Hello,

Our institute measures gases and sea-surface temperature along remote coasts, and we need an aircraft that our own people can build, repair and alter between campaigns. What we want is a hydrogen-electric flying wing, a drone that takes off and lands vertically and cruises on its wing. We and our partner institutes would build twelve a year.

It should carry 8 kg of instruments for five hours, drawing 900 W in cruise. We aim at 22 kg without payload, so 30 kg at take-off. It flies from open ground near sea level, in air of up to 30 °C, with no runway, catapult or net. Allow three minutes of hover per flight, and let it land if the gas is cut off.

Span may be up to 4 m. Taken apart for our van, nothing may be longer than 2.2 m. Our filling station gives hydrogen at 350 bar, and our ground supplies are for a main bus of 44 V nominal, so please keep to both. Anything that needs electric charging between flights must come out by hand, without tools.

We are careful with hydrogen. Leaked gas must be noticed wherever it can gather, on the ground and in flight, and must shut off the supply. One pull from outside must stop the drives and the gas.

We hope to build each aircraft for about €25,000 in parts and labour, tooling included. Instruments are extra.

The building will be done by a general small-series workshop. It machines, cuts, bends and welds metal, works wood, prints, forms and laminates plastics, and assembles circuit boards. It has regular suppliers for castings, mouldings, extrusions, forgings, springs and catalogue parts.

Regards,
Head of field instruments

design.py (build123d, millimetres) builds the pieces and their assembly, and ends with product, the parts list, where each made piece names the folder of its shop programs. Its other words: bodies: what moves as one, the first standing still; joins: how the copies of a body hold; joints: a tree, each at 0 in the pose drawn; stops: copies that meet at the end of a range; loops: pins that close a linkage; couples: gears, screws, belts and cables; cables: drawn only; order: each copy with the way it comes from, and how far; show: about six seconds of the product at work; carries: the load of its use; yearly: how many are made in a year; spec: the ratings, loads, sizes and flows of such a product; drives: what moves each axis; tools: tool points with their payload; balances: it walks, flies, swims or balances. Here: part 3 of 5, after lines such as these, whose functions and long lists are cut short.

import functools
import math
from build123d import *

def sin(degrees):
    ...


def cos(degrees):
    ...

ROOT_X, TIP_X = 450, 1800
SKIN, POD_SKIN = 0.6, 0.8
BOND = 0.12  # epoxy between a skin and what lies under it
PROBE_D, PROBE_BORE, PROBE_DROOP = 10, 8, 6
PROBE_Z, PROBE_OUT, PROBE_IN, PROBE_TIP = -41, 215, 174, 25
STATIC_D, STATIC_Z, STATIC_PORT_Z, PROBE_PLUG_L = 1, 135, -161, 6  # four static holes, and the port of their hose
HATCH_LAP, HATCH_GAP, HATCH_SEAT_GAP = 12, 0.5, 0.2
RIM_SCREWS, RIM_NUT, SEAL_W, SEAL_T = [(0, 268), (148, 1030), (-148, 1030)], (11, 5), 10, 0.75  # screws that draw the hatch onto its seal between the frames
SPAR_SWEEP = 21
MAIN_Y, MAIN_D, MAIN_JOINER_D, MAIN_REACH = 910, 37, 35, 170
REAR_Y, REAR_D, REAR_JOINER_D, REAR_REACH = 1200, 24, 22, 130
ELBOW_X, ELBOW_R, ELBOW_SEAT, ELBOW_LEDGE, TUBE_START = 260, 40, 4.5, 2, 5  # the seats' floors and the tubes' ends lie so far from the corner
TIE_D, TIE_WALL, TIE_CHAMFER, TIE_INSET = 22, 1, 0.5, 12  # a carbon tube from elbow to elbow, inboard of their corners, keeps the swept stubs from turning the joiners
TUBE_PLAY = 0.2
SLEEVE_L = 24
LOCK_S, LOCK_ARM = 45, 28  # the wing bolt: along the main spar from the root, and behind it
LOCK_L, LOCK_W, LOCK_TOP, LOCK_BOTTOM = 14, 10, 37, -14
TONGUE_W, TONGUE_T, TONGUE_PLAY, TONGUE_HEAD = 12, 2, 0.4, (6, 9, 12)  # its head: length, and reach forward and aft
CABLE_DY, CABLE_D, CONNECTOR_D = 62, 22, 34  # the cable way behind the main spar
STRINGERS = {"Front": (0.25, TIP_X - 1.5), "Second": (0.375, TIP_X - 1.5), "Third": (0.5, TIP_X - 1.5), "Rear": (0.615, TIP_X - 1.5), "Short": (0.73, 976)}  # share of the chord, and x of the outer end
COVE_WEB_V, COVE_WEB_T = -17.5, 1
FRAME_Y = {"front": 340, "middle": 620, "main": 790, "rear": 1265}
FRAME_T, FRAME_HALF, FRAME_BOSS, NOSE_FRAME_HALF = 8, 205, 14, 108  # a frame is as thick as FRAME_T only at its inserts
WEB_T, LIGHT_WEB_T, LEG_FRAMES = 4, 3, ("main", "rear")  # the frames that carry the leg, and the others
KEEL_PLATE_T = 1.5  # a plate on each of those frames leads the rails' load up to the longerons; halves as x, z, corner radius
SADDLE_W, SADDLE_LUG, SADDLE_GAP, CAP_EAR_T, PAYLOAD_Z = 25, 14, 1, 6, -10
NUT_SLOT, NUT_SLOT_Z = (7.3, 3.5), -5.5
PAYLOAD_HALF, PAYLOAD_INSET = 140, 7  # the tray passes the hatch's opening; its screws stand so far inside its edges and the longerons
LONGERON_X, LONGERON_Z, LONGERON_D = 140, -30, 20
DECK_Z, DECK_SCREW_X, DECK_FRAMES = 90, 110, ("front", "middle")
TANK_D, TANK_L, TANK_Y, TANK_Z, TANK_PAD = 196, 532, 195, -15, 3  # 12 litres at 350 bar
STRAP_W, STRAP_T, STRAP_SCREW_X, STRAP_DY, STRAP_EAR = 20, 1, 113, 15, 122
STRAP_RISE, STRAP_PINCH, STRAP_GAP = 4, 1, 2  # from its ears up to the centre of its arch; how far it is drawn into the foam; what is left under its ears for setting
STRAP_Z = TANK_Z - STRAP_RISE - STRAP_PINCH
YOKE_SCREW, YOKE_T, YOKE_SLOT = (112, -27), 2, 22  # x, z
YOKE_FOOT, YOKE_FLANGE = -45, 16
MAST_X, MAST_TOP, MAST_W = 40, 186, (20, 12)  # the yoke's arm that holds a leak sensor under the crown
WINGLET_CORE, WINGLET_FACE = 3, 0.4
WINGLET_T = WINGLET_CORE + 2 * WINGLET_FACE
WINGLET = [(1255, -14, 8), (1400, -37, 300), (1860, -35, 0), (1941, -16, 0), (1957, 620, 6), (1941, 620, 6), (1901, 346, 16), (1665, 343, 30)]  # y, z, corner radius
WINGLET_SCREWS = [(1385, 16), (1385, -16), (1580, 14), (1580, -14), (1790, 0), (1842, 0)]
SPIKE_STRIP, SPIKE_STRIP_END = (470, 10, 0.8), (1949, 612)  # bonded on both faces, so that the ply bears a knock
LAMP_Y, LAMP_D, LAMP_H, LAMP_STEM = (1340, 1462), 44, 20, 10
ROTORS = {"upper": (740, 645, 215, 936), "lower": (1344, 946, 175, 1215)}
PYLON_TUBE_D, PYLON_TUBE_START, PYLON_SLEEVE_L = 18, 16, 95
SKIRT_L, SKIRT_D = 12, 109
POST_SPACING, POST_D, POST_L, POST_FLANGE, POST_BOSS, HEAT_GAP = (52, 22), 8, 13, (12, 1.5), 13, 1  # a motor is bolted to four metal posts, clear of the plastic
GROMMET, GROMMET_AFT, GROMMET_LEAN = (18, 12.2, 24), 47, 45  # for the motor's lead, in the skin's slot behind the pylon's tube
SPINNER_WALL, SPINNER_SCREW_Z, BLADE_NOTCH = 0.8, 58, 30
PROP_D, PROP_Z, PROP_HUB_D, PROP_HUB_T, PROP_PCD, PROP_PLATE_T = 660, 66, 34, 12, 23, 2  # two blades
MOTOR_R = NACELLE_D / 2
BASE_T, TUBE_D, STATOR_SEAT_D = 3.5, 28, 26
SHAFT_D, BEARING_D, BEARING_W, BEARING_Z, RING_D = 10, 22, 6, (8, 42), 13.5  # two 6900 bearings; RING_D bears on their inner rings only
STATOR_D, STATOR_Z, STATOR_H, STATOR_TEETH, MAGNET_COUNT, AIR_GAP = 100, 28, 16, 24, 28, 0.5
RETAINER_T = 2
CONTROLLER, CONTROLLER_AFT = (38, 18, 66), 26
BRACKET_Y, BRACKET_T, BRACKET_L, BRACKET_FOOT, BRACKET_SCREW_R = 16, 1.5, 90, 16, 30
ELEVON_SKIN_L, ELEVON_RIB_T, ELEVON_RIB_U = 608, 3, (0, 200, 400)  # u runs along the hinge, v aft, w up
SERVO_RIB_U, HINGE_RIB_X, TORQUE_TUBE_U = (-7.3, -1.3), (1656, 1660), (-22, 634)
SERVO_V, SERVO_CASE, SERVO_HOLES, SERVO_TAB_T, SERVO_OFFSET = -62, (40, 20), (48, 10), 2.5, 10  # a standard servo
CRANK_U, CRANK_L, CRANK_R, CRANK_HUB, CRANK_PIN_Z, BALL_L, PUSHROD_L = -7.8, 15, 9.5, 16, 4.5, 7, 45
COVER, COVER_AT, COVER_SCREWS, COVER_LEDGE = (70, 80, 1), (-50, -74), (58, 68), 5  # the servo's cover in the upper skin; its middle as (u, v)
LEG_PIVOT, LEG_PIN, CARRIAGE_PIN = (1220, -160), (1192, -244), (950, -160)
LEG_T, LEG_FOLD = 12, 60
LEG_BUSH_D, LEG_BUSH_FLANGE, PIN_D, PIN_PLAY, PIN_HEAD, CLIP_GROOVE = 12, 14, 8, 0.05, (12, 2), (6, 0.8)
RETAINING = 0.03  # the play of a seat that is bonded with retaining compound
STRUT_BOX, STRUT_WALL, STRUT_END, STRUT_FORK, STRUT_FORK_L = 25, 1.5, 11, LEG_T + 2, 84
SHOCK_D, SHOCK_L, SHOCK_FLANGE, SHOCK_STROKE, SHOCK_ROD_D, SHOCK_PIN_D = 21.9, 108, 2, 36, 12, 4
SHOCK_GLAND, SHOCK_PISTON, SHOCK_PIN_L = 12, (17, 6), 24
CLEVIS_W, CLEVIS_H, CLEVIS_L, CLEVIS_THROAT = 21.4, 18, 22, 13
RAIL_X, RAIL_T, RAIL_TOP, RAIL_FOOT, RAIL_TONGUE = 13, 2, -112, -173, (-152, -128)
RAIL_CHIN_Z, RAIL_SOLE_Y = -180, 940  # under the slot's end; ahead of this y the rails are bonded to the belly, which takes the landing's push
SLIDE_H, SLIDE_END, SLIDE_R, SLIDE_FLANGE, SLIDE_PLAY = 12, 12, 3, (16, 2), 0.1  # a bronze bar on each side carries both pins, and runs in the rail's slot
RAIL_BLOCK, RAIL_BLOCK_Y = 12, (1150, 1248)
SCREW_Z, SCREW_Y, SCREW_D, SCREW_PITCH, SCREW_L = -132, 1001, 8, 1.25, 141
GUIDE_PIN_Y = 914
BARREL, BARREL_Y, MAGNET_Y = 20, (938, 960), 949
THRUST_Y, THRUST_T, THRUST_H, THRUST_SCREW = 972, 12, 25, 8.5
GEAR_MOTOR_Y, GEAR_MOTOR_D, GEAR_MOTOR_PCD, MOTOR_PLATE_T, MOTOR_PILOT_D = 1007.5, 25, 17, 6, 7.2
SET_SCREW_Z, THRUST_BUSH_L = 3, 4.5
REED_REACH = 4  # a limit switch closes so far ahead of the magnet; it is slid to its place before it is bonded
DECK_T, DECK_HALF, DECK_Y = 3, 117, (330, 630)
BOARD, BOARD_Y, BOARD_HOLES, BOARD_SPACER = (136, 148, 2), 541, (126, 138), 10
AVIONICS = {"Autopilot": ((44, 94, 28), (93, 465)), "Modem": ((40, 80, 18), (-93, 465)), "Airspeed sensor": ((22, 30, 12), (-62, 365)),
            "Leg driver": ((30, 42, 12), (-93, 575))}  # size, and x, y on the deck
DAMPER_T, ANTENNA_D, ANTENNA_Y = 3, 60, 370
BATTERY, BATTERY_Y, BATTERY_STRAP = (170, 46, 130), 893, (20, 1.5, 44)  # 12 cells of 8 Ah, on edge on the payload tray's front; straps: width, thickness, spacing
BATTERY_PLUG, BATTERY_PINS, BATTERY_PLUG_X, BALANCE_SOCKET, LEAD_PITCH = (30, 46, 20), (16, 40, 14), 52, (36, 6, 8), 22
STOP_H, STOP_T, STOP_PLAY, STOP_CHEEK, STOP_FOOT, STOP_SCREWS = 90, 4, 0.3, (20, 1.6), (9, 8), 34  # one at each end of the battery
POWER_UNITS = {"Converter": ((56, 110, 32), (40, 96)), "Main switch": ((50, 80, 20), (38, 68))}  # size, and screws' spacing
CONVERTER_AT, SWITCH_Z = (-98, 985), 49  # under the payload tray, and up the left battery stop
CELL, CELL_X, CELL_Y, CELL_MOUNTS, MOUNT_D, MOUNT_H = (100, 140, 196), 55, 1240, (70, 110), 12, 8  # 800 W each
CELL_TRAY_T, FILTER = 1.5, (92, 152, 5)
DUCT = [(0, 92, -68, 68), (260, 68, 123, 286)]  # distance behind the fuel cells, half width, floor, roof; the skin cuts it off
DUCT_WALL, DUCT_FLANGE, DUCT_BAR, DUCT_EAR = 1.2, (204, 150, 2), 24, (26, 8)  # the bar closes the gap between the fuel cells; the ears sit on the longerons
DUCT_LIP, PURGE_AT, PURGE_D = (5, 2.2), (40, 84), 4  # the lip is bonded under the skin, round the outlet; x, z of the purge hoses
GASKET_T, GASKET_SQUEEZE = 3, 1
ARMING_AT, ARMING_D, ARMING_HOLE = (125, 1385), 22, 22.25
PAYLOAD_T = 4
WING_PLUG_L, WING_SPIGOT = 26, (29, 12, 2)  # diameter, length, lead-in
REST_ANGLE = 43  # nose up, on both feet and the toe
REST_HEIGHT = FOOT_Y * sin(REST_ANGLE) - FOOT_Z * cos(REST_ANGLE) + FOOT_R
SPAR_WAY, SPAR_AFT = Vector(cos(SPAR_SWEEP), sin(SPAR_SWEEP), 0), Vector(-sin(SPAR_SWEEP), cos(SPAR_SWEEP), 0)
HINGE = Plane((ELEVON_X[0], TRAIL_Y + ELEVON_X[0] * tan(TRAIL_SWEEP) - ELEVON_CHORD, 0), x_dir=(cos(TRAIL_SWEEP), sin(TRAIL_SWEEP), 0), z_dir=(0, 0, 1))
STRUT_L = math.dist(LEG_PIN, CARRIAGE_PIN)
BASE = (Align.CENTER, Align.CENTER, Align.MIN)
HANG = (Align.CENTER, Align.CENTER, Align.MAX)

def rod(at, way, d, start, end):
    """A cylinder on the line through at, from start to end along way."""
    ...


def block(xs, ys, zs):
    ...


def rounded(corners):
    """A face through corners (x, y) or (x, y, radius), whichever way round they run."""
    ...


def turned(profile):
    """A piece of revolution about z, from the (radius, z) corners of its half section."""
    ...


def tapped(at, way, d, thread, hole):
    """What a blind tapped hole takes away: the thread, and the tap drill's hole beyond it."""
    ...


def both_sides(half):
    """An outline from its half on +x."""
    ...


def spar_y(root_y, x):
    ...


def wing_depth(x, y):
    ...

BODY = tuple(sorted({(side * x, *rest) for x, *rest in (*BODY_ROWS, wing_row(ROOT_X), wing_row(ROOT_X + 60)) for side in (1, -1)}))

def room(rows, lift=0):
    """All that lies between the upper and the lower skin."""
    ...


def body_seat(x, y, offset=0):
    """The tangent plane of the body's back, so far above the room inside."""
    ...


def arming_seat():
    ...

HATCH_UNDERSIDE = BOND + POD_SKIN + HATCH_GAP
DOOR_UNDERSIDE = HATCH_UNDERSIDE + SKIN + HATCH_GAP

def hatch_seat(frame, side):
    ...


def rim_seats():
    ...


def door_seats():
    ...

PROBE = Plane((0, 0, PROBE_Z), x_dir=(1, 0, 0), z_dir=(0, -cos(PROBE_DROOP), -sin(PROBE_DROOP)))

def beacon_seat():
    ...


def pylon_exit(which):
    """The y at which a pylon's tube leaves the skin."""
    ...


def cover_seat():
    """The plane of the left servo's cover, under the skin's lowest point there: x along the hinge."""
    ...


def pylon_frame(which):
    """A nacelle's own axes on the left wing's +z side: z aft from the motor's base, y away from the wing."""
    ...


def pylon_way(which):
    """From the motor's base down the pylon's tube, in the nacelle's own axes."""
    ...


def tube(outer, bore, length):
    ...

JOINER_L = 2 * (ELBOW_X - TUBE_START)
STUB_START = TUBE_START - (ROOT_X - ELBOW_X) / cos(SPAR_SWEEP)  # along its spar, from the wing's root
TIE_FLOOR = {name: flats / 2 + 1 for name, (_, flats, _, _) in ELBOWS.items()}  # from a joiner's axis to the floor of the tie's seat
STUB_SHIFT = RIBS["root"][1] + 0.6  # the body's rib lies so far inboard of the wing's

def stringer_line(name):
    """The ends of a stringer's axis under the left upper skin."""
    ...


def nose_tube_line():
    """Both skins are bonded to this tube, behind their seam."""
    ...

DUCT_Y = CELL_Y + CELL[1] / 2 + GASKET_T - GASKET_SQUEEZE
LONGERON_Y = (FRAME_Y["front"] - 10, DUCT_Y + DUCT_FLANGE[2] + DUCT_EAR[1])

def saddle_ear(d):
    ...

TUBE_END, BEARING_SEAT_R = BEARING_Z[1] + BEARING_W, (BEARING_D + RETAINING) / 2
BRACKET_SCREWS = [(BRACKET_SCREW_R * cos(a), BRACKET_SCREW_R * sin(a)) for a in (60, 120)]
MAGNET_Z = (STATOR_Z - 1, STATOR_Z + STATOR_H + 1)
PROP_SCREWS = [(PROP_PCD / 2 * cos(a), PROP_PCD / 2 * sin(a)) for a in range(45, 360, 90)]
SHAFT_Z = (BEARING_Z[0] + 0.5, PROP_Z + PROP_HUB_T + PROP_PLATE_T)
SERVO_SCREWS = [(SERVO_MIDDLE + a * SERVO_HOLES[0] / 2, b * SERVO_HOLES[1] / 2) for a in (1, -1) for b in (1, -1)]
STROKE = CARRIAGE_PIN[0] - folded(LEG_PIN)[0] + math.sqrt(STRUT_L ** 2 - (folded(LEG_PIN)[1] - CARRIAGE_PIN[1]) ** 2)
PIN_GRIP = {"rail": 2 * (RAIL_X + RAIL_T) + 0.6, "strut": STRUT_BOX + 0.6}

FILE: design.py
def leg_pin(grip):
    """The head stands on z = 0; the groove takes a DIN 6799 clip."""
    r, groove, end = (PIN_D - PIN_PLAY) / 2, -grip - CLIP_GROOVE[1], -grip - 2.4
    return [(0, end), (r - 0.5, end), (r, end + 0.5), (r, groove), (CLIP_GROOVE[0] / 2, groove), (CLIP_GROOVE[0] / 2, -grip), (r, -grip), (r, 0),
            (PIN_HEAD[0] / 2, 0), (PIN_HEAD[0] / 2, PIN_HEAD[1]), (0, PIN_HEAD[1])]


def make_rail_pin():
    return turned(leg_pin(PIN_GRIP["rail"]))


def make_strut_pin():
    return turned(leg_pin(PIN_GRIP["strut"]))


SHOCK_X = CLEVIS_L + SHOCK_STROKE
STRUT_X, SHOCK_PIN_X = SHOCK_X + SHOCK_FLANGE, SHOCK_X + SHOCK_L - 7


def make_strut():
    """A square tube along x, forked for the leg; its pins lie along z. The shock absorber's flange bears on its other end."""
    with BuildPart() as strut:
        with BuildSketch(Plane.YZ.offset(STRUT_X)):
            Rectangle(STRUT_BOX, STRUT_BOX)
            Rectangle(STRUT_BOX - 2 * STRUT_WALL, STRUT_BOX - 2 * STRUT_WALL, mode=Mode.SUBTRACT)
        extrude(amount=STRUT_L + STRUT_END - STRUT_X)
        with BuildSketch(Plane.XZ):
            with Locations((STRUT_L, 0)):
                SlotOverall(2 * STRUT_FORK_L, STRUT_FORK)
        extrude(amount=STRUT_BOX, both=True, mode=Mode.SUBTRACT)
        for x, d in ((STRUT_L, PIN_D), (SHOCK_PIN_X, SHOCK_PIN_D)):
            add(rod((x, 0, 0), (0, 0, 1), d, -STRUT_BOX, STRUT_BOX), mode=Mode.SUBTRACT)
    return strut.part


def along_strut(d, start, length):
    return rod((0, 0, 0), (1, 0, 0), d, start, start + length)


def make_shock_absorber():
    """In the strut's axes. Its gas holds the rod out under the parked weight; its oil takes the landing."""
    with BuildPart() as body:
        add([along_strut(SHOCK_D, SHOCK_X, SHOCK_L), along_strut(STRUT_BOX, SHOCK_X, SHOCK_FLANGE)])
        add(along_strut(SHOCK_ROD_D + 0.06, SHOCK_X, SHOCK_GLAND), mode=Mode.SUBTRACT)
        add(along_strut(SHOCK_PISTON[0] + 0.06, SHOCK_X + SHOCK_GLAND, SHOCK_PISTON[1] + SHOCK_STROKE + 2), mode=Mode.SUBTRACT)
        add(rod((SHOCK_PIN_X, 0, 0), (0, 0, 1), SHOCK_PIN_D, -STRUT_BOX, STRUT_BOX), mode=Mode.SUBTRACT)
    return body.part


def make_shock_rod():
    """Its clevis straddles the carriage."""
    with BuildPart() as ram:
        with BuildSketch():
            Circle(CLEVIS_H / 2)
            Rectangle(CLEVIS_L, CLEVIS_H, align=(Align.MIN, Align.CENTER))
            Circle(PIN_D / 2, mode=Mode.SUBTRACT)
        extrude(amount=CLEVIS_W / 2, both=True)
        Box(2 * CLEVIS_THROAT, 2 * CLEVIS_H, LEG_T + 0.4, mode=Mode.SUBTRACT)
        add([along_strut(SHOCK_ROD_D, CLEVIS_L, SHOCK_STROKE + SHOCK_GLAND), along_strut(SHOCK_PISTON[0], SHOCK_X + SHOCK_GLAND, SHOCK_PISTON[1])])
    return ram.part


SLIDE_Y, SLIDE_PINS = (GUIDE_PIN_Y + CARRIAGE_PIN[0]) / 2, CARRIAGE_PIN[0] - GUIDE_PIN_Y
SLIDE_L, SLIDE_T = SLIDE_PINS + 2 * SLIDE_END, SLIDE_FLANGE[1] + SLIDE_PLAY + RAIL_T


def make_slide():
    """Its flange lies inside the rail, and its flat back in the rail's slot."""
    with BuildPart() as slide:
        for height, thick in (SLIDE_FLANGE, (SLIDE_H, SLIDE_T)):
            with BuildSketch():
                RectangleRounded(SLIDE_L, height, SLIDE_R)
            extrude(amount=thick)
        with GridLocations(SLIDE_PINS, 0, 2, 1):
            Cylinder(PIN_D / 2, SLIDE_T, align=BASE, mode=Mode.SUBTRACT)
    return slide.part


def rail_outline():
    front, back = FRAME_Y["main"] - FRAME_T / 2, FRAME_Y["rear"] - FRAME_T / 2
    low, high = RAIL_TONGUE
    shoulders, ends = (front + WEB_T + BOND, back - BOND), (front - BOND - KEEL_PLATE_T, back + WEB_T + BOND + KEEL_PLATE_T)
    sole = [(y, -body_seat(RAIL_X + RAIL_T, y).origin.Z) for y in (shoulders[0] + (RAIL_SOLE_Y - shoulders[0]) * k / 5 for k in range(6))]
    with BuildSketch() as rail:
        add(rounded([(ends[0], low), (shoulders[0], low), *sole, (THRUST_Y, RAIL_CHIN_Z, 10), (THRUST_Y + 26, RAIL_FOOT + 6, 10),
                     (LEG_PIVOT[0] - 40, RAIL_FOOT + 6, 10), (LEG_PIVOT[0] - 20, RAIL_FOOT, 10), (LEG_PIVOT[0] + 16, RAIL_FOOT, 10), (shoulders[1], low - 8),
                     (shoulders[1], low), (ends[1], low), (ends[1], high), (shoulders[1], high), (shoulders[1], RAIL_TOP, 3), (shoulders[0], RAIL_TOP, 3),
                     (shoulders[0], high), (ends[0], high)]))
        with Locations((SLIDE_Y - STROKE / 2, CARRIAGE_PIN[1])):  # its ends stop the carriage
            RectangleRounded(SLIDE_L + STROKE, SLIDE_H + 2 * SLIDE_PLAY, SLIDE_R, mode=Mode.SUBTRACT)
        with Locations(*PLATE_SCREWS):
            Circle(1.7, mode=Mode.SUBTRACT)
        with Locations(*RAIL_SCREWS):
            Circle(2.15, mode=Mode.SUBTRACT)
        with Locations((1112, -137)), GridLocations(57, 0, 3, 1):
            SlotOverall(44, 26, mode=Mode.SUBTRACT)
        with Locations((828, -133)):
            SlotOverall(46, 22, mode=Mode.SUBTRACT)
    return rail.face()


RAIL_SCREWS = [*((THRUST_Y + THRUST_T / 2, SCREW_Z + side * THRUST_SCREW) for side in (1, -1)), *((y, RAIL_TOP - RAIL_BLOCK / 2) for y in RAIL_BLOCK_Y)]
PLATE_SCREWS = [(GEAR_MOTOR_Y - MOTOR_PLATE_T / 2, SCREW_Z + side * THRUST_SCREW) for side in (1, -1)]
SIDE_THREAD, SIDE_HOLE = 7.5, 9.5


def make_rail():
    with BuildPart() as rail:
        extrude(rail_outline(), RAIL_T, dir=(0, 0, 1))
        with Locations(LEG_PIVOT):
            Cylinder(PIN_D / 2, RAIL_T, align=BASE, mode=Mode.SUBTRACT)
    return rail.part


def make_rail_block():
    """Spaces the rails, and takes a screw of the fuel cells' tray."""
    with BuildPart() as spacer:
        Box(2 * RAIL_X, RAIL_BLOCK, RAIL_BLOCK)
        Cylinder(1.5, RAIL_BLOCK, mode=Mode.SUBTRACT)
        for side in (1, -1):
            add(tapped((side * RAIL_X, 0, 0), (-side, 0, 0), 4, SIDE_THREAD, SIDE_HOLE), mode=Mode.SUBTRACT)
    return spacer.part


def make_thrust_block():
    with BuildPart() as thrust:
        Box(2 * RAIL_X, THRUST_T, THRUST_H)
        add(rod((0, 0, 0), (0, 1, 0), SCREW_D + 2, -THRUST_T, THRUST_T), mode=Mode.SUBTRACT)
        for side in (1, -1):
            for z in (THRUST_SCREW, -THRUST_SCREW):
                add(tapped((side * RAIL_X, 0, z), (-side, 0, 0), 4, SIDE_THREAD, SIDE_HOLE), mode=Mode.SUBTRACT)
    return thrust.part


def carriage_outline():
    top, foot, knee = SCREW_Z + BARREL / 2, CARRIAGE_PIN[1] - 11, CARRIAGE_PIN[1] + 11
    return rounded([(GUIDE_PIN_Y - 11, foot, 10), (BARREL_Y[1], foot, 9), (BARREL_Y[1], top), (BARREL_Y[0], top), (BARREL_Y[0], knee, 4), (GUIDE_PIN_Y - 11, knee, 10)])


CARRIAGE_SEATS = [(CARRIAGE_PIN[0], PIN_D), (GUIDE_PIN_Y, LEG_BUSH_D)]  # the clevis's pin, and the bush that keeps the slides apart


def make_carriage():
    with BuildPart() as carriage:
        extrude(carriage_outline(), LEG_T / 2, both=True)
        add(block(BARREL_Y, (SCREW_Z - BARREL / 2, SCREW_Z + BARREL / 2), (-BARREL / 2, BARREL / 2)))
        for y, d in CARRIAGE_SEATS:
            add(rod((y, CARRIAGE_PIN[1], 0), (0, 0, 1), d, -LEG_T, LEG_T), mode=Mode.SUBTRACT)
        add(rod((0, SCREW_Z, 0), (1, 0, 0), LEG_BUSH_D, *BARREL_Y), mode=Mode.SUBTRACT)
        with Locations((MAGNET_Y, SCREW_Z, BARREL / 2)):
            Cylinder(3.05, 2.5, align=HANG, mode=Mode.SUBTRACT)
    return carriage.part


NUT = [(SCREW_D / 2, -20), (LEG_BUSH_D / 2 - 0.5, -20), ((LEG_BUSH_D - RETAINING) / 2, -19), ((LEG_BUSH_D - RETAINING) / 2, 0), (8, 0), (8, 3), (SCREW_D / 2, 3)]


def make_lead_nut():
    """The landing load presses its flange onto the carriage."""
    return turned(NUT)


CLIP_Z = SCREW_Y - THRUST_Y + 1.4
COLLAR_Z = SCREW_Y - THRUST_Y - THRUST_T - 1
RELIEF = (6.2, CLIP_Z + 3.5, CLIP_Z + 6.5)  # diameter, from, to
LEAD_SCREW = [(5, 0), (5, COLLAR_Z - 4), (7, COLLAR_Z - 4), (7, COLLAR_Z), (SCREW_D / 2, COLLAR_Z), (SCREW_D / 2, CLIP_Z), (CLIP_GROOVE[0] / 2, CLIP_Z),
              (CLIP_GROOVE[0] / 2, CLIP_Z + CLIP_GROOVE[1]), (SCREW_D / 2, CLIP_Z + CLIP_GROOVE[1]), (SCREW_D / 2, RELIEF[1]), (RELIEF[0] / 2, RELIEF[1]),
              (RELIEF[0] / 2, RELIEF[2]), (SCREW_D / 2, RELIEF[2]), (SCREW_D / 2, SCREW_L - 1), (SCREW_D / 2 - 1, SCREW_L)]
COUPLING_BORE = (4.02, 9)


def make_lead_screw():
    with BuildPart() as screw:
        add(turned([(0, 0), *LEAD_SCREW, (0, SCREW_L)]))
        Cylinder(COUPLING_BORE[0] / 2, COUPLING_BORE[1], align=BASE, mode=Mode.SUBTRACT)
        add(rod((0, 0, SET_SCREW_Z), (0, 1, 0), 3, 0, 6), mode=Mode.SUBTRACT)
    return screw.part


def make_motor_plate():
    """Screwed between the rails: it comes off the lead screw, and lifts out, with its motor."""
    with BuildPart() as plate:
        with BuildSketch():
            Rectangle(2 * RAIL_X, THRUST_H)
            Circle(MOTOR_PILOT_D / 2, mode=Mode.SUBTRACT)
            with GridLocations(GEAR_MOTOR_PCD, 0, 2, 1):
                Circle(1.7, mode=Mode.SUBTRACT)
        extrude(amount=MOTOR_PLATE_T)
        for side in (1, -1):
            for y in (THRUST_SCREW, -THRUST_SCREW):
                add(tapped((side * RAIL_X, y, MOTOR_PLATE_T / 2), (-side, 0, 0), 3, SIDE_THREAD, SIDE_HOLE), mode=Mode.SUBTRACT)
    return plate.part


def make_gear_motor():
    with BuildPart() as case:
        Cylinder(GEAR_MOTOR_D / 2, 19, align=HANG)
        Cylinder(GEAR_MOTOR_D / 2 - 0.3, 52, align=HANG)
        Cylinder(3.5, 2.5, align=BASE)
        Cylinder(2.02, 12, mode=Mode.SUBTRACT)
        with GridLocations(GEAR_MOTOR_PCD, 0, 2, 1):
            Cylinder(1.5, 5, align=HANG, mode=Mode.SUBTRACT)
    return case.part

def make_gear_motor_shaft():
    with BuildPart() as shaft:
        add(rod((0, 0, 0), (0, 0, 1), 4, -6, 12))
        add(block((-2, 2), (1.5, 2), (3, 12)), mode=Mode.SUBTRACT)
    return shaft.part


# ---------------------------------------------------------------- equipment

def case(size, radius=3):
    """A bought unit's housing, standing on z = 0."""
    with BuildPart() as box:
        with BuildSketch():
            RectangleRounded(size[0], size[1], radius)
        extrude(amount=size[2])
        chamfer(box.edges().group_by(Axis.Z)[-1], radius / 3)
    return box.part


NECK_D, NECK_THREAD, NECK_DEPTH = 32, 18, 22  # M18 x 1.5


def make_cylinder():
    """Along z from its closed end."""
    r, dome, neck = TANK_D / 2, 60, TANK_L - 20
    with BuildPart() as tank:
        with BuildSketch(Plane.XZ):
            with Locations((0, dome), (0, neck - dome)):
                Ellipse(r, dome)
            add(rounded(both_sides([(r, dome), (r, neck - dome)])))
            add(rounded(both_sides([(NECK_D / 2, neck - dome), (NECK_D / 2, TANK_L)])))
            split(bisect_by=Plane.YZ)
        revolve(axis=Axis.Z)
        add(rod((0, 0, TANK_L), (0, 0, -1), NECK_THREAD, 0, NECK_DEPTH), mode=Mode.SUBTRACT)
    return tank.part


REGULATOR_L = FRAME_Y["main"] - FRAME_T / 2 - YOKE_T - TANK_Y - TANK_L
REGULATOR_PORTS = {"fill": (90, 14, 42), "sensor": (50, 12, 34), "relief": (10, 18, 46)}  # angle, diameter, length; the fill port faces the hatch
VALVE_L = 26


def make_regulator():
    """Its groove sits in the yoke; the shut-off valve is on its end."""
    neck, collar = YOKE_SLOT / 2 - 0.5, REGULATOR_L + YOKE_T + 0.2
    with BuildPart() as regulator:
        add(turned([(0, -18), (NECK_THREAD / 2, -18), (NECK_THREAD / 2, 0), (22, 0), (22, REGULATOR_L), (neck, REGULATOR_L), (neck, collar), (17, collar), (17, collar + 4), (neck, collar + 4),
                    (neck, REGULATOR_L + VALVE_L), (0, REGULATOR_L + VALVE_L)]))
        for a, d, length in REGULATOR_PORTS.values():
            add(rod((0, 0, REGULATOR_L / 2), (cos(a), sin(a), 0), d, 0, length))
    return regulator.part


def make_cylinder_pad():
    return tube(TANK_D + 2 * TANK_PAD, TANK_D, STRAP_W + 11)


def make_cylinder_strap():
    """Arches over the cylinder; y is along its width."""
    r, t = TANK_D / 2 + TANK_PAD, STRAP_T
    with BuildPart() as strap:
        with BuildSketch(Plane.XZ):
            with Locations((0, STRAP_RISE)):
                Circle(r + t)
                Circle(r, mode=Mode.SUBTRACT)
                Rectangle(4 * r, 2 * r, align=(Align.CENTER, Align.MAX), mode=Mode.SUBTRACT)
            for side in (1, -1):
                add(rounded([(side * r, STRAP_RISE), (side * r, 0, 2 * t), (side * STRAP_EAR, 0), (side * STRAP_EAR, t), (side * (r + t), t, t), (side * (r + t), STRAP_RISE)]))
        extrude(amount=STRAP_W / 2, both=True)
        with GridLocations(2 * STRAP_SCREW_X, 0, 2, 1):
            Cylinder(1.7, 4 * t, mode=Mode.SUBTRACT)
    return strap.part


def yoke_outline(foot):
    """Down to the height foot; x across, y up."""
    x, z = YOKE_SCREW
    with BuildSketch() as web:
        add(rounded(both_sides([(x + 8, foot), (x + 8, z + 8, 6), (28, TANK_Z + 14, 6)])))
        add(rounded([(MAST_X + side * width / 2, z, r) for side, width, z, r in ((-1, MAST_W[0], TANK_Z, 0), (1, MAST_W[0], TANK_Z, 0), (1, MAST_W[1], MAST_TOP, 4), (-1, MAST_W[1], MAST_TOP, 4))]))
        with Locations((0, TANK_Z + 20)):
            SlotCenterToCenter(40, YOKE_SLOT, rotation=90, mode=Mode.SUBTRACT)
        with Locations((x, z), (-x, z)):
            Circle(1.7, mode=Mode.SUBTRACT)
    return web.face()


def make_yoke():
    """Holds the cylinder both ways along its axis: its weight in hover, and its run in a sudden stop."""
    t, knee = YOKE_T, YOKE_FOOT + 2 * YOKE_T + 1
    with BuildPart() as yoke:
        extrude(yoke_outline(knee), t, dir=(0, 0, 1))
        with BuildSketch(Plane.YZ):
            add(rounded([(knee, 0), (YOKE_FOOT, 0, 2 * t), (YOKE_FOOT, YOKE_FLANGE), (YOKE_FOOT + t, YOKE_FLANGE), (YOKE_FOOT + t, t, t), (knee, t)]))
        extrude(amount=YOKE_SCREW[0] + 8, both=True)
    return yoke.part


def corners_of(spacing, x=0, y=0):
    return [(x + a * spacing[0] / 2, y + b * spacing[1] / 2) for a in (1, -1) for b in (1, -1)]


DECK_SCREWS = [(side * DECK_SCREW_X, FRAME_Y[name]) for name in DECK_FRAMES for side in (1, -1)]
BOARD_SCREWS = corners_of(BOARD_HOLES, 0, BOARD_Y)
CONVERTER_SCREWS = corners_of(POWER_UNITS["Converter"][1], *CONVERTER_AT)
SWITCH_SCREWS = corners_of(POWER_UNITS["Main switch"][1], 0, SWITCH_Z)
STOP_X = BATTERY[0] / 2 + STOP_PLAY
STOP_BOLTS = corners_of((2 * STOP_X + STOP_FOOT[0], STOP_SCREWS), 0, BATTERY_Y)
STRAP_XS = [side * BATTERY_STRAP[2] / 2 for side in (1, -1)]
SWITCH_LEAD_X = STOP_X + STOP_T + 14  # leads enter the main switch's ends here


def make_deck():
    with BuildPart() as deck:
        with BuildSketch():
            add(rounded(both_sides([(DECK_HALF, y, 5) for y in DECK_Y])))
            with Locations(*DECK_SCREWS, *BOARD_SCREWS):
                Circle(1.7, mode=Mode.SUBTRACT)
            with Locations((0, 440)):
                RectangleRounded(116, 64, 15, mode=Mode.SUBTRACT)
            with Locations((0, BOARD_Y + 7)):
                RectangleRounded(104, 104, 20, mode=Mode.SUBTRACT)
            with Locations((74, 380), (92, 560)):
                Circle(17, mode=Mode.SUBTRACT)
        extrude(amount=DECK_T)
    return deck.part


def power_unit(name):
    size, spacing = POWER_UNITS[name]
    with BuildPart() as unit:
        add(case(size))
        with Locations(*corners_of(spacing)):
            Cylinder(1.5, 7, align=BASE, mode=Mode.SUBTRACT)
    return unit.part


def make_battery():
    """Its power socket and its balance socket face the door."""
    with BuildPart() as battery:
        add(case(BATTERY))
        for side, socket in ((1, BATTERY_PINS), (-1, BALANCE_SOCKET)):
            with Locations((side * BATTERY_PLUG_X, 0, BATTERY[2])):
                Box(*socket, align=HANG, mode=Mode.SUBTRACT)
    return battery.part


def make_battery_plug():
    with BuildPart() as plug:
        add(case(BATTERY_PLUG))
        Box(*BATTERY_PINS, align=HANG)
    return plug.part


def make_battery_strap():
    """Hook-and-loop tape round battery and payload tray; z = 0 is the tray's underside."""
    (width, t, _), height = BATTERY_STRAP, PAYLOAD_T + DAMPER_T + BATTERY[2]
    with BuildPart() as strap:
        with BuildSketch(Plane.YZ):
            with Locations((0, height / 2)):
                RectangleRounded(BATTERY[1] + 2 * t, height + 2 * t, t)
                Rectangle(BATTERY[1], height, mode=Mode.SUBTRACT)
        extrude(amount=width / 2, both=True)
    return strap.part


def make_battery_stop():
    """The battery's end slides down between its cheeks, which lie toward -x; the main switch is screwed to its back."""
    (reach, cheek), inside = STOP_CHEEK, BATTERY[1] / 2 + STOP_PLAY
    with BuildPart() as stop:
        with BuildSketch(Plane.XZ):
            Polygon((-reach, 0), (STOP_FOOT[0], 0), STOP_FOOT, (STOP_T, STOP_FOOT[1]), (STOP_T, STOP_H), (-reach / 3, STOP_H), align=None)
        extrude(amount=inside + cheek, both=True)
        add(block((-reach, 0), (-inside, inside), (0, STOP_H)), mode=Mode.SUBTRACT)
        with BuildSketch(Plane.YZ):
            with Locations((0, SWITCH_Z)):
                SlotOverall(68, 26, rotation=90)
        extrude(amount=STOP_T, mode=Mode.SUBTRACT)
        for y, z in SWITCH_SCREWS:
            add([rod((0, y, z), (1, 0, 0), 3.4, 0, STOP_T), rod((0, y, z), (1, 0, 0), 6.2, 0, STOP_T / 2)], mode=Mode.SUBTRACT)
        with Locations((STOP_FOOT[0] / 2, 0)), GridLocations(0, STOP_SCREWS, 1, 2):
            Cylinder(2, 6, align=BASE, mode=Mode.SUBTRACT)
    return stop.part


def make_battery_pad():
    with BuildPart() as pad:
        with BuildSketch():
            RectangleRounded(BATTERY[0] - 6, BATTERY[1] - 4, 2)
        extrude(amount=DAMPER_T)
    return pad.part


def make_power_board():
    with BuildPart() as board:
        with BuildSketch():
            Rectangle(*BOARD[:2])
            with GridLocations(*BOARD_HOLES, 2, 2):
                Circle(1.6, mode=Mode.SUBTRACT)
        extrude(amount=BOARD[2])
    return board.part


def make_damper():
    with BuildPart() as pad:
        with BuildSketch():
            RectangleRounded(*AVIONICS["Autopilot"][0][:2], 3)
        extrude(amount=DAMPER_T)
    return pad.part


def dome(d, height, stem_d=0, stem_l=0):
    """A lamp's lens or an antenna's cap on z = 0, with its stem below."""
    with BuildPart() as lens:
        with BuildSketch(Plane.XZ):
            Ellipse(d / 2, height)
            Rectangle(d, d, align=(Align.MIN, Align.MIN), mode=Mode.INTERSECT)
        revolve(axis=Axis.Z)
        if stem_d:
            Cylinder(stem_d / 2, stem_l, align=HANG)
    return lens.part


CELL_Z = RAIL_TOP + CELL_TRAY_T + MOUNT_H
CELL_BACK = CELL_Y + CELL[1] / 2
CELL_BOLTS = [(side * CELL_X + a * CELL_MOUNTS[0] / 2, CELL_Y + b * CELL_MOUNTS[1] / 2) for side in (1, -1) for a in (1, -1) for b in (1, -1)]
CELL_TRAY_SCREWS = [(0, y) for y in RAIL_BLOCK_Y]  # ahead of the fuel cells and between them: the tray lifts out with both
CELL_THREADS = [(a * CELL_MOUNTS[0] / 2, b * CELL_MOUNTS[1] / 2, 0) for a in (1, -1) for b in (1, -1)]


def make_fuel_cell():
    """An air-cooled stack: the plates' channels at the front, two fans at the back."""
    with BuildPart() as cell:
        add(case(CELL))
        with BuildSketch(Plane.XZ.offset(CELL[1] / 2)):
            with Locations((0, CELL[2] / 2)), GridLocations(0, 8, 1, 18):
                Rectangle(CELL[0] - 20, 4)
        extrude(amount=-6, mode=Mode.SUBTRACT)
        with BuildSketch(Plane.XZ.offset(-CELL[1] / 2)):
            with Locations((0, -CELL_Z)), GridLocations(0, 68, 1, 2):
                Circle(32)
                Circle(13, mode=Mode.SUBTRACT)
        extrude(amount=20, mode=Mode.SUBTRACT)
        with Locations(*CELL_THREADS):
            Cylinder(2, 8, align=BASE, mode=Mode.SUBTRACT)
    return cell.part


def make_cell_mount():
    """A rubber bobbin with an M4 stud at each end."""
    with BuildPart() as mount:
        Cylinder(MOUNT_D / 2, MOUNT_H, align=BASE)
        add(rod((0, 0, 0), (0, 0, 1), 4, -8, MOUNT_H + 6))
    return mount.part


def make_cell_tray():
    half, back = CELL_X + CELL_MOUNTS[0] / 2 + 10, CELL_Y + CELL_MOUNTS[1] / 2 + 10
    with BuildPart() as tray:
        with BuildSketch():
            add(rounded(both_sides([(22, RAIL_BLOCK_Y[0] - 9, 6), (half, CELL_Y - CELL_MOUNTS[1] / 2 - 12, 10), (half, back, 8)])))
            with Locations(*CELL_BOLTS):
                Circle(2.25, mode=Mode.SUBTRACT)
            with Locations(*CELL_TRAY_SCREWS):
                Circle(1.7, mode=Mode.SUBTRACT)
            with Locations((CELL_X, CELL_Y - 10), (-CELL_X, CELL_Y - 10)):
                RectangleRounded(68, 74, 14, mode=Mode.SUBTRACT)
        extrude(amount=CELL_TRAY_T)
    return tray.part


def duct_flange():
    """With a window for each fuel cell's fans."""
    _, half, floor, roof = DUCT[0]
    with BuildSketch() as flange:
        RectangleRounded(*DUCT_FLANGE[:2], 20)
        with GridLocations(half + DUCT_BAR / 2, 0, 2, 1):
            RectangleRounded(half - DUCT_BAR / 2 - 1, roof - floor - 1, 14, mode=Mode.SUBTRACT)
    return flange.face()


def make_duct():
    """Leads the fuel cells' warm air up to the skin, where it is bonded all round the outlet; in the airframe's axes."""
    def funnel(wall):
        rise = 1.3 * wall  # floor and roof slant
        return Solid.make_loft([(Plane.XZ.offset(-DUCT_Y - y) * rounded(both_sides([(half + wall, floor - rise, 14 + wall), (half + wall, roof + rise, 14 + wall)]))).outer_wire()
                                for y, half, floor, roof in DUCT], ruled=True)

    with BuildPart() as under_lip:
        add(funnel(DUCT_LIP[0] + 1))
        add(Pos(0, 0, -DUCT_LIP[1]) * room(BODY), mode=Mode.INTERSECT)
        add(funnel(DUCT_WALL), mode=Mode.SUBTRACT)
    with BuildPart() as duct:
        add(funnel(DUCT_LIP[0]))
        add(room(BODY), mode=Mode.INTERSECT)
        add([under_lip.part, funnel(0)], mode=Mode.SUBTRACT)
        with BuildSketch(Plane.XZ.offset(-DUCT_Y)):
            add(duct_flange())
        extrude(amount=-DUCT_FLANGE[2])
        for side in (1, -1):
            add(rod((side * PURGE_AT[0], DUCT_Y, PURGE_AT[1]), (0, 1, 0), PURGE_D + 0.3, 0, 35), mode=Mode.SUBTRACT)
    return duct.part


def make_duct_ear():
    """Bonded on a longeron's end and behind the duct's flange, which lies toward -x."""
    reach = LONGERON_X - DUCT[0][1] - DUCT_WALL - 0.5
    with BuildPart() as ear:
        with BuildSketch():
            add(rounded([(-reach, -20, 2), (0, -DUCT_EAR[0] / 2), (0, DUCT_EAR[0] / 2), (-reach, 20, 2)]))
        extrude(amount=DUCT_FLANGE[2])
        Cylinder(DUCT_EAR[0] / 2, DUCT_EAR[1], align=BASE)
        Cylinder((LONGERON_D + TUBE_PLAY) / 2, DUCT_EAR[1], align=BASE, mode=Mode.SUBTRACT)
    return ear.part


def make_duct_gasket():
    with BuildPart() as gasket:
        extrude(duct_flange(), GASKET_T, dir=(0, 0, 1))
    return gasket.part


def joiner_y(root_y):
    return spar_y(root_y, ELBOW_X)


PAYLOAD_BOLTS = [(side * (LONGERON_X - PAYLOAD_INSET), joiner_y(root_y) + way * (saddle_ear(d) + 5 + SADDLE_LUG / 2))
                 for root_y, d, way in ((MAIN_Y, MAIN_JOINER_D, 1), (REAR_Y, REAR_JOINER_D, -1)) for side in (1, -1)]
TRAY_Y = (PAYLOAD_BOLTS[0][1] - (SADDLE_LUG - 1) / 2, PAYLOAD_BOLTS[2][1] + (SADDLE_LUG - 1) / 2)
PAYLOAD_Y = round((BATTERY_Y + BATTERY[1] / 2 + TRAY_Y[1]) / 2)


def make_payload_tray():
    with BuildPart() as tray:
        with BuildSketch():
            add(rounded(both_sides([(PAYLOAD_HALF, y, 4) for y in TRAY_Y])))
            with Locations((0, PAYLOAD_Y)):
                RectangleRounded(110, 96, 20, mode=Mode.SUBTRACT)
                with GridLocations(100, 156, 2, 2):  # for the load's straps
                    RectangleRounded(28, 5, 2, mode=Mode.SUBTRACT)
            with Locations(*[(x, BATTERY_Y + side * (BATTERY[1] / 2 + 2.5)) for side in (1, -1) for x in STRAP_XS]):
                RectangleRounded(BATTERY_STRAP[0] + 3, 5, 0.5, mode=Mode.SUBTRACT)
            with Locations((SWITCH_LEAD_X, BATTERY_Y + 2)):
                RectangleRounded(12, 26, 4, mode=Mode.SUBTRACT)
            with Locations(*STOP_BOLTS, *CONVERTER_SCREWS):
                Circle(1.7, mode=Mode.SUBTRACT)
            with Locations(*PAYLOAD_BOLTS):
                Circle(2.25, mode=Mode.SUBTRACT)
        extrude(amount=PAYLOAD_T)
    return tray.part


def probe_holes():
    """Each with its z, its way out and its diameter."""
    return [*((STATIC_Z, (cos(a), sin(a), 0), STATIC_D) for a in range(45, 360, 90)), (STATIC_PORT_Z, (0, 1, 0), TIP_BORE)]


def make_probe_tube():
    """The tip's hose runs through it; the room round that hose carries the static pressure."""
    with BuildPart() as probe:
        add(rod((0, 0, 0), (0, 0, 1), PROBE_D, -PROBE_IN, PROBE_OUT - PROBE_TIP))
        add(rod((0, 0, 0), (0, 0, 1), PROBE_BORE, -PROBE_IN, PROBE_OUT), mode=Mode.SUBTRACT)
        add([rod((0, 0, z), way, d, 0, PROBE_D) for z, way, d in probe_holes()], mode=Mode.SUBTRACT)
    return probe.part


TIP_SPIGOT, TIP_BORE = 8, 3.5
PROBE_NOSE = [(TIP_BORE / 2 + 0.6, PROBE_TIP), (PROBE_D / 2 - 1, PROBE_TIP - 5), (PROBE_D / 2, PROBE_TIP - 12), (PROBE_D / 2, 0), (PROBE_BORE / 2 - 0.03, 0),
              (PROBE_BORE / 2 - 0.03, 0.5 - TIP_SPIGOT), (PROBE_BORE / 2 - 0.53, -TIP_SPIGOT)]


def make_probe_tip():
    return turned([(TIP_BORE / 2, PROBE_TIP), *PROBE_NOSE, (TIP_BORE / 2, -TIP_SPIGOT)])


PROBE_PLUG = (PROBE_BORE - 0.06, TIP_BORE, PROBE_PLUG_L)


def make_probe_plug():
    """Closes the static chamber round the tip's hose."""
    return tube(*PROBE_PLUG)


def make_wing_plug():
    """Four power pins and twelve signal pins, which mate as the wing slides home."""
    d, length, lead_in = WING_SPIGOT
    with BuildPart() as plug:
        add(turned([(0, -length), (d / 2 - lead_in, -length), (d / 2, 2 * lead_in - length), (d / 2, 0), (CONNECTOR_D / 2, 0), (CONNECTOR_D / 2, WING_PLUG_L), (0, WING_PLUG_L)]))
        add(block((d / 2 - lead_in, d), (-d, d), (-length, 0)), mode=Mode.SUBTRACT)  # its key
    return plug.part


def make_wing_socket():
    d, length, lead_in = WING_SPIGOT
    with BuildPart() as socket:
        Cylinder(CONNECTOR_D / 2, WING_PLUG_L, align=HANG)
        Cylinder(d / 2 + 0.5, length + 0.5, align=HANG, mode=Mode.SUBTRACT)
        add(block((d / 2 - lead_in + 0.5, d / 2 + 1), (-8, 8), (-length - 0.5, 0)) & rod((0, 0, 0), (0, 0, -1), CONNECTOR_D, 0, WING_PLUG_L))
    return socket.part


def make_arming_socket():
    with BuildPart() as socket:
        add(turned([(0, -32), (ARMING_D / 2, -32), (ARMING_D / 2, 0), (ARMING_D / 2 + 3, 0), (ARMING_D / 2 + 3, 2), (0, 2)]))
        add(block((-7.5, 7.5), (-4, 4), (-12, 2)), mode=Mode.SUBTRACT)
    return socket.part


def make_arming_plug():
    with BuildPart() as plug:
        add(block((-7.5, 7.5), (-4, 4), (-12, 2)))
        with Locations((0, 0, 2)):
            add(case((22, 10, 14)))
    return plug.part


# ---------------------------------------------------------------- standard parts

def cap_screw(d, length):
    """ISO 4762"""
    head, key = {3: (5.5, 2.5), 4: (7, 3), 5: (8.5, 4)}[d]
    with BuildPart() as screw:
        Cylinder(head / 2, d, align=BASE)
        Cylinder(d / 2, length, align=HANG)
        with BuildSketch(Plane.XY.offset(d)):
            RegularPolygon(key / 2, 6, major_radius=False)
        extrude(amount=-d / 2, mode=Mode.SUBTRACT)
    return screw.part


def button_screw(d, length):
    """ISO 7380"""
    head, height, key = {3: (5.7, 1.65, 2), 4: (7.6, 2.2, 2.5)}[d]
    with BuildPart() as screw:
        add(turned([(0, -length), (d / 2, -length), (d / 2, 0), (head / 2, 0), (head / 2, 0.2 * height), (0.38 * head, 0.7 * height), (0.24 * head, height), (0, height)]))
        with BuildSketch(Plane.XY.offset(height)):
            RegularPolygon(key / 2, 6, major_radius=False)
        extrude(amount=-0.6 * height, mode=Mode.SUBTRACT)
    return screw.part


def thumb_screw(d, length):
    """DIN 653"""
    return turned([(0, -length), (d / 2, -length), (d / 2, 0), (2 * d, 0), (2 * d, 2.2), (2 * d - 0.3, 2.5), (0, 2.5)])


def pin(d, length, align=HANG):
    with BuildPart() as plain:
        Cylinder(d / 2, length, align=align)
    return plain.part


def insert(d, length):
    with BuildPart() as brass:
        Cylinder((d + 1) / 2, length, align=HANG)
        Cylinder(d / 2, length, align=HANG, mode=Mode.SUBTRACT)
    return brass.part


def hexagon(flats, bore, height):
    with BuildPart() as nut:
        with BuildSketch():
            RegularPolygon(flats / 2, 6, major_radius=False)
            Circle(bore / 2, mode=Mode.SUBTRACT)
        extrude(amount=height)
    return nut.part


def make_lock_nut():
    """ISO 10511 M4"""
    with BuildPart() as nut:
        add(hexagon(7, 4, 3.2))
        add(tube(6.6, 4, 5))
    return nut.part


def strip(length, width, thick):
    with BuildPart() as flat:
        Box(length, width, thick, align=(Align.MAX, Align.CENTER, Align.MIN))
    return flat.part


def make_clip():
    """DIN 6799, open toward -x."""
    with BuildPart() as clip:
        with BuildSketch():
            Circle(6)
            Circle(CLIP_GROOVE[0] / 2, mode=Mode.SUBTRACT)
            Rectangle(6, 5.3, align=(Align.MAX, Align.CENTER), mode=Mode.SUBTRACT)
        extrude(amount=0.7)
    return clip.part


# ---------------------------------------------------------------- where each copy lies in the airframe

def facing(at, way, x=None):
    return Plane(at, x_dir=x, z_dir=way).location


def side_view(x):
    """For a piece drawn flat, with x aft and y up."""
    return Plane.YZ.offset(x).location


def each(units, *places):
    return [unit * place for unit in units for place in places]


def on_both_sides(place):
    return [place(1), place(-1)]


def spar_seat(root_y, s, side):
    way = Vector(side * SPAR_WAY.X, SPAR_WAY.Y, 0)
    return facing(Vector(side * ROOT_X, root_y, 0) + way * s, way, (0, 0, 1))


def pylon_places(which):
    """Left, then right."""
    left = pylon_frame(which).location
    right = Pos(-2 * ROTORS[which][0], 0, 0) * left
    return [left, right] if which == "upper" else [FLIP * right, FLIP * left]


def grommet_seat(which, side):
    """z runs out of the wing, along the motor's lead."""
    x, y, up = ROTORS[which][0], pylon_exit(which) + GROMMET_AFT, 1 if which == "upper" else -1
    way = Vector(0, -cos(GROMMET_LEAN), up * sin(GROMMET_LEAN))
    return facing(Vector(side * x, y, up * wing_depth(x, y)) - way * (GROMMET[2] / 2), way)


def laid(line):
    return facing(line[0], line[1] - line[0])


def under_tray(x, y):
    return Pos(x, y, PAYLOAD_Z) * FLIP


def radial(angle, r, z):
    return facing((r * cos(angle), r * sin(angle), z), (cos(angle), sin(angle), 0))


REST = Pos(0, 0, REST_HEIGHT) * Rot(-REST_ANGLE, 0, 0)
HERE, FLIP = Location(), Rot(0, 180, 0)
HANDS, HALVES = ("Left", "Right"), {"outer": 1, "inner": -1}
WINGS = [HERE, FLIP]
STUBS = each(WINGS, Pos(SPAR_WAY * -(STUB_SHIFT / cos(SPAR_SWEEP))))
PYLONS = {which: pylon_places(which) for which in ROTORS}
MOTORS = each([*PYLONS["upper"], *PYLONS["lower"]], FLIP)
HINGES = each(WINGS, HINGE.location)
SERVOS = each(HINGES, facing((SERVO_RIB_U[0], SERVO_V, 0), (-1, 0, 0), (0, -1, 0)))
CRANKS = each(HINGES, facing((CRANK_U, 0, 0), (-1, 0, 0), (0, -1, 0)))
BALLS = each(CRANKS, Pos(0, CRANK_R, CRANK_L), Pos(-SERVO_V, CRANK_R, CRANK_L))
PUSHRODS = each(CRANKS, Pos(0, CRANK_R, CRANK_L + BALL_L / 2))
HATCH_SEATS = [hatch_seat(name, side).location for name in FRAME_Y for side in (1, -1)]
RIM_SEATS, DOOR_SEATS = ([seat.location for seat in seats] for seats in (rim_seats(), door_seats()))
SPARS = {"main": MAIN_Y, "rear": REAR_Y}
SADDLES = {"main": on_both_sides(lambda side: Pos(side * LONGERON_X, joiner_y(MAIN_Y), 0)),
           "rear": on_both_sides(lambda side: Pos(side * LONGERON_X, joiner_y(REAR_Y), 0) * Rot(0, 0, 180))}
SADDLE_EARS = [place for name, d in (("main", MAIN_JOINER_D), ("rear", REAR_JOINER_D)) for place in each(SADDLES[name], *on_both_sides(lambda side: Pos(0, side * saddle_ear(d), 0)))]
LOCKS = [spar_seat(MAIN_Y, LOCK_S, 1), spar_seat(MAIN_Y, LOCK_S, -1) * Rot(180, 0, 0)]
WINGLETS = [side_view(TIP_X), side_view(-TIP_X - WINGLET_T)]
TANK = facing((0, TANK_Y, TANK_Z), (0, 1, 0), (-1, 0, 0))
TANK_STRAPS = [Pos(0, FRAME_Y[name] + STRAP_DY, STRAP_Z) for name in ("front", "middle")]
STRAP_SEATS = each(TANK_STRAPS, *on_both_sides(lambda side: Pos(side * STRAP_SCREW_X, 0, 0)))
YOKE_SEATS = on_both_sides(lambda side: facing((side * YOKE_SCREW[0], FRAME_Y["main"] - FRAME_T / 2, YOKE_SCREW[1]), (0, -1, 0)))
DECK_TOP = DECK_Z + DECK_T
SPIKE = Pos(*SPIKE_STRIP_END) * Rot(0, 0, math.degrees(math.atan2(WINGLET[4][1] - WINGLET[3][1], WINGLET[4][0] - WINGLET[3][0])))
COVERS = on_both_sides(lambda side: facing(*(Vector(side * v.X, v.Y, v.Z) for v in (cover_seat().origin, cover_seat().z_dir, cover_seat().x_dir))))
COVER_SEATS = each(COVERS, *GridLocations(*COVER_SCREWS, 2, 2).local_locations)
GROMMETS = {which: on_both_sides(lambda side: grommet_seat(which, side)) for which in ROTORS}
SCREW_SEAT = facing((0, SCREW_Y, SCREW_Z), (0, -1, 0), (1, 0, 0))
GEAR_MOTOR = facing((0, GEAR_MOTOR_Y, SCREW_Z), (0, -1, 0), (1, 0, 0))
RAIL_PINS = [side_view(RAIL_X + RAIL_T) * Pos(*at) for at in (LEG_PIVOT, CARRIAGE_PIN, (GUIDE_PIN_Y, CARRIAGE_PIN[1]))]
STRUT_PIN = side_view(STRUT_BOX / 2) * Pos(*LEG_PIN)
STRUT = side_view(0) * Pos(*CARRIAGE_PIN) * Rot(0, 0, math.degrees(math.asin((LEG_PIN[1] - CARRIAGE_PIN[1]) / STRUT_L)))
POSTS = GridLocations(*POST_SPACING, 2, 2).local_locations
WINGLET_SEATS = [facing((side * TIP_X, y, z), (side, 0, 0)) for side in (1, -1) for y, z in WINGLET_SCREWS]
LAMPS = [facing((side * (TIP_X + WINGLET_T), y, 0), (side, 0, 0)) for side in (1, -1) for y in LAMP_Y]
ARMING = arming_seat().location
TRAY_TOP = PAYLOAD_Z + PAYLOAD_T
PACK = Pos(0, BATTERY_Y, TRAY_TOP + DAMPER_T)
SWITCH = facing((STOP_X + STOP_T, BATTERY_Y, TRAY_TOP + SWITCH_Z), (1, 0, 0), (0, 1, 0))
REED_Y = (MAGNET_Y + REED_REACH, MAGNET_Y - STROKE - REED_REACH)

PLACES = {
    **{name: [HERE] for name in ("Upper front shell", "Upper shell", "Left shoulder tape", "Right shoulder tape", "Hatch", "Hatch seal", "Battery door", "Door seal", "Tail strip", "Duct", "Nose cap", "Left nose frame", "Right nose frame", "Left upper skin",
                                 "Right upper skin", "Left upper hardpoint", "Left lower hardpoint")},
    **{name: [FLIP] for name in ("Lower front shell", "Lower shell", "Belly tape", "Left lower skin", "Right lower skin", "Right upper hardpoint", "Right lower hardpoint")},
    **{f"{hand} {name} {half}": [HERE] for hand in ("Left", "Right") for name in FRAME_Y for half in ("cradle", "horn")},
    **{name: WINGS for name in ("Root skin A", "Root skin B", "Upper rib nose", "Upper rib rear", "Upper rib tail", "Middle rib nose", "Middle rib centre", "Middle rib tail",
                                "Lower rib nose", "Lower rib rear", "Lower rib tail", "Tip rib nose", "Tip rib centre", "Tip rib tail", "Hinge rib", "Elevon tip",
                                "Cheek strip", "Tail corner strip", "Root nose strip", "Root shoulder strip", "Root tail wedge")},
    **{f"Root rib {part}": WINGS + STUBS for part in ("nose", "front", "rear", "tail")},
    "Longeron": on_both_sides(lambda side: facing((side * LONGERON_X, LONGERON_Y[0], LONGERON_Z), (0, 1, 0))),
    "Keel plate": [Plane.XZ.offset(FRAME_T / 2 + BOND - FRAME_Y["main"]).location], "Rear keel plate": [Plane.XZ.offset(FRAME_T / 2 - WEB_T - BOND - KEEL_PLATE_T - FRAME_Y["rear"]).location],
    **{f"{name.title()} joiner": [facing((-JOINER_L / 2, joiner_y(y), 0), (1, 0, 0))] for name, y in SPARS.items()},
    **{f"{name.title()} elbow": each(WINGS, Pos(ELBOW_X, joiner_y(y), 0)) for name, y in SPARS.items()},
    "Elbow tie": each(WINGS, facing((ELBOW_X - TIE_INSET, joiner_y(MAIN_Y) + TIE_FLOOR["main"] + TUBE_START - ELBOW_SEAT, 0), (0, 1, 0))),
    **{f"{name.title()} stub": [spar_seat(y, STUB_START, side) for side in (1, -1)] for name, y in SPARS.items()},
    "Main saddle": SADDLES["main"], "Main saddle cap": SADDLES["main"], "Rear saddle": SADDLES["rear"], "Rear saddle cap": SADDLES["rear"],
    "Saddle nut": each(SADDLE_EARS, Pos(0, 0, NUT_SLOT_Z) * Rot(180, 0, 90)), "Saddle screw": each(SADDLE_EARS, Pos(0, 0, CAP_EAR_T)),
    "Main sleeve": on_both_sides(lambda side: spar_seat(MAIN_Y, -SLEEVE_L - 0.3, side)),
    "Rear sleeve": on_both_sides(lambda side: spar_seat(REAR_Y, -SLEEVE_L - 0.3, side)),
    "Hatch insert": each(HATCH_SEATS, Pos(0, 0, -HATCH_SEAT_GAP)), "Hatch washer": each(HATCH_SEATS + RIM_SEATS + DOOR_SEATS, Pos(0, 0, SKIN)), "Hatch screw": each(HATCH_SEATS, Pos(0, 0, SKIN + 0.8)),
    "Rim nut": each(RIM_SEATS, Pos(0, 0, -HATCH_UNDERSIDE - RIM_NUT[1])), "Rim screw": each(RIM_SEATS, Pos(0, 0, SKIN + 0.8)),
    "Door nut": each(DOOR_SEATS, Pos(0, 0, HATCH_UNDERSIDE - DOOR_UNDERSIDE - BOND - RIM_NUT[1])), "Door screw": each(DOOR_SEATS, Pos(0, 0, SKIN + 0.8)),
    "Probe tube": [PROBE.location], "Probe plug": [PROBE.offset(-PROBE_IN).location], "Probe tip": [PROBE.offset(PROBE_OUT - PROBE_TIP).location], "Beacon": [beacon_seat().offset(BOND).location],
    "Arming socket": [ARMING], "Arming plug": [ARMING],

    "Main spar": on_both_sides(lambda side: spar_seat(MAIN_Y, 0, side)), "Rear spar": on_both_sides(lambda side: spar_seat(REAR_Y, 0, side)),
    "Wing lock": LOCKS, "Wing lock insert": each(LOCKS, facing((LOCK_BOTTOM, -LOCK_ARM, 0), (-1, 0, 0))), "Wing bolt": each(LOCKS, facing((LOCK_TOP, -LOCK_ARM, 0), (1, 0, 0))),
    "Wing tongue": each(WINGS, Pos(0, 0, -TONGUE_T / 2)), "Nose tube": each(WINGS, laid(nose_tube_line())), "Cove web": each(HINGES, Plane.XZ.offset(-COVE_WEB_V).location),
    **{f"{name} stringer": each(WINGS, laid(stringer_line(name)), laid([Vector(p.X, p.Y, -p.Z) for p in stringer_line(name)])) for name in STRINGERS},
    "Wing plug": on_both_sides(lambda side: spar_seat(MAIN_Y + CABLE_DY, 0, side)), "Wing socket": on_both_sides(lambda side: spar_seat(MAIN_Y + CABLE_DY, -0.3, side)),
    "Winglet": each(WINGLETS, Pos(0, 0, WINGLET_FACE)), "Foot shoe": each(WINGLETS, Pos(0, 0, WINGLET_FACE)), "Winglet face": each(WINGLETS, HERE, Pos(0, 0, WINGLET_T - WINGLET_FACE)),
    "Winglet insert": WINGLET_SEATS, "Winglet screw": each(WINGLET_SEATS, Pos(0, 0, WINGLET_T)),
    "Spike strip": [side_view(x + dx) * SPIKE for x in (TIP_X, -TIP_X - WINGLET_T) for dx in (WINGLET_T + BOND, -BOND - SPIKE_STRIP[2])],
    "Red lamp": LAMPS[:1], "Green lamp": LAMPS[2:3], "White lamp": LAMPS[1::2],

    **{f"{which.title()} motor mount": PYLONS[which] for which in ROTORS},
    **{f"{hand} {which} {half} fairing": [PYLONS[which][k] * facing((0, 0, 0), (-side * (-1) ** (k + m), 0, 0), (0, 0, 1))]
       for m, which in enumerate(ROTORS) for k, hand in enumerate(HANDS) for half, side in HALVES.items()},

    **{f"{which.title()} pylon tube": each(PYLONS[which], facing(pylon_way(which) * (PYLON_TUBE_START + BOND), pylon_way(which))) for which in ROTORS},
    "Grommet": [*GROMMETS["upper"], *GROMMETS["lower"]],
    **{name: MOTORS for name in ("Motor base", "Bell", "Shaft", "Spinner", "Controller bracket")},
    "Motor post": each([*PYLONS["upper"], *PYLONS["lower"]], *POSTS), "Motor screw": each(MOTORS, *(post * Pos(0, 0, BASE_T) for post in POSTS)),
    "Outer ring": each(MOTORS, *(Pos(0, 0, z) for z in BEARING_Z)), "Inner ring": each(MOTORS, *(Pos(0, 0, z) for z in BEARING_Z)),
    "Bearing spacer": each(MOTORS, Pos(0, 0, BEARING_Z[0] + BEARING_W)), "Bell spacer": each(MOTORS, Pos(0, 0, TUBE_END)),
    "Retainer": each(MOTORS, Pos(0, 0, BEARING_Z[0] - RETAINER_T)), "Retainer screw": each(MOTORS, Pos(0, 0, BEARING_Z[0] - RETAINER_T) * FLIP),
    "Stator": each(MOTORS, Pos(0, 0, STATOR_Z)), "Magnet ring": each(MOTORS, Pos(0, 0, MAGNET_Z[0])),
    "Bracket screw": each(MOTORS, *(Pos(x, y, -BRACKET_T) * FLIP for x, y in BRACKET_SCREWS)), "Controller": each(MOTORS, Pos(0, BRACKET_Y + BRACKET_T + BOND, -CONTROLLER_AFT) * Rot(0, 0, 180)),
    "Tractor propeller": each(MOTORS[::3], Pos(0, 0, PROP_Z)), "Reverse propeller": each(MOTORS[1:3], Pos(0, 0, PROP_Z)),
    "Prop plate": each(MOTORS, Pos(0, 0, PROP_Z + PROP_HUB_T)), "Prop screw": each(MOTORS, *(Pos(x, y, SHAFT_Z[1]) for x, y in PROP_SCREWS)),
    "Spinner insert": each(MOTORS, *(radial(a, SKIRT_D / 2 - 0.4, SPINNER_SCREW_Z) for a in (90, 270))),
    "Spinner screw": each(MOTORS, *(radial(a, MOTOR_R, SPINNER_SCREW_Z) for a in (90, 270))),

    "Torque tube": HINGES, "Servo rib": HINGES, "Elevon rib": each(HINGES, *(Pos(u, 0, 0) for u in ELEVON_RIB_U)), "Elevon skin": each(HINGES, HERE, Pos(ELEVON_SKIN_L, 0, 0) * FLIP),
    "Inner hinge bush": each(HINGES, facing((SERVO_RIB_U[1], 0, 0), (1, 0, 0))), "Outer hinge bush": each(HINGES, facing((TORQUE_TUBE_U[1], 0, 0), (1, 0, 0))),
    "Servo case": SERVOS, "Servo output": SERVOS,
    "Servo insert": each(SERVOS, *(Pos(SERVO_V - v, w) for v, w in SERVO_SCREWS)), "Servo screw": each(SERVOS, *(Pos(SERVO_V - v, w, SERVO_TAB_T) for v, w in SERVO_SCREWS)),
    "Crank": CRANKS, "Crank pin": each(CRANKS, facing((-CRANK_HUB / 2, 0, CRANK_PIN_Z), (1, 0, 0))),
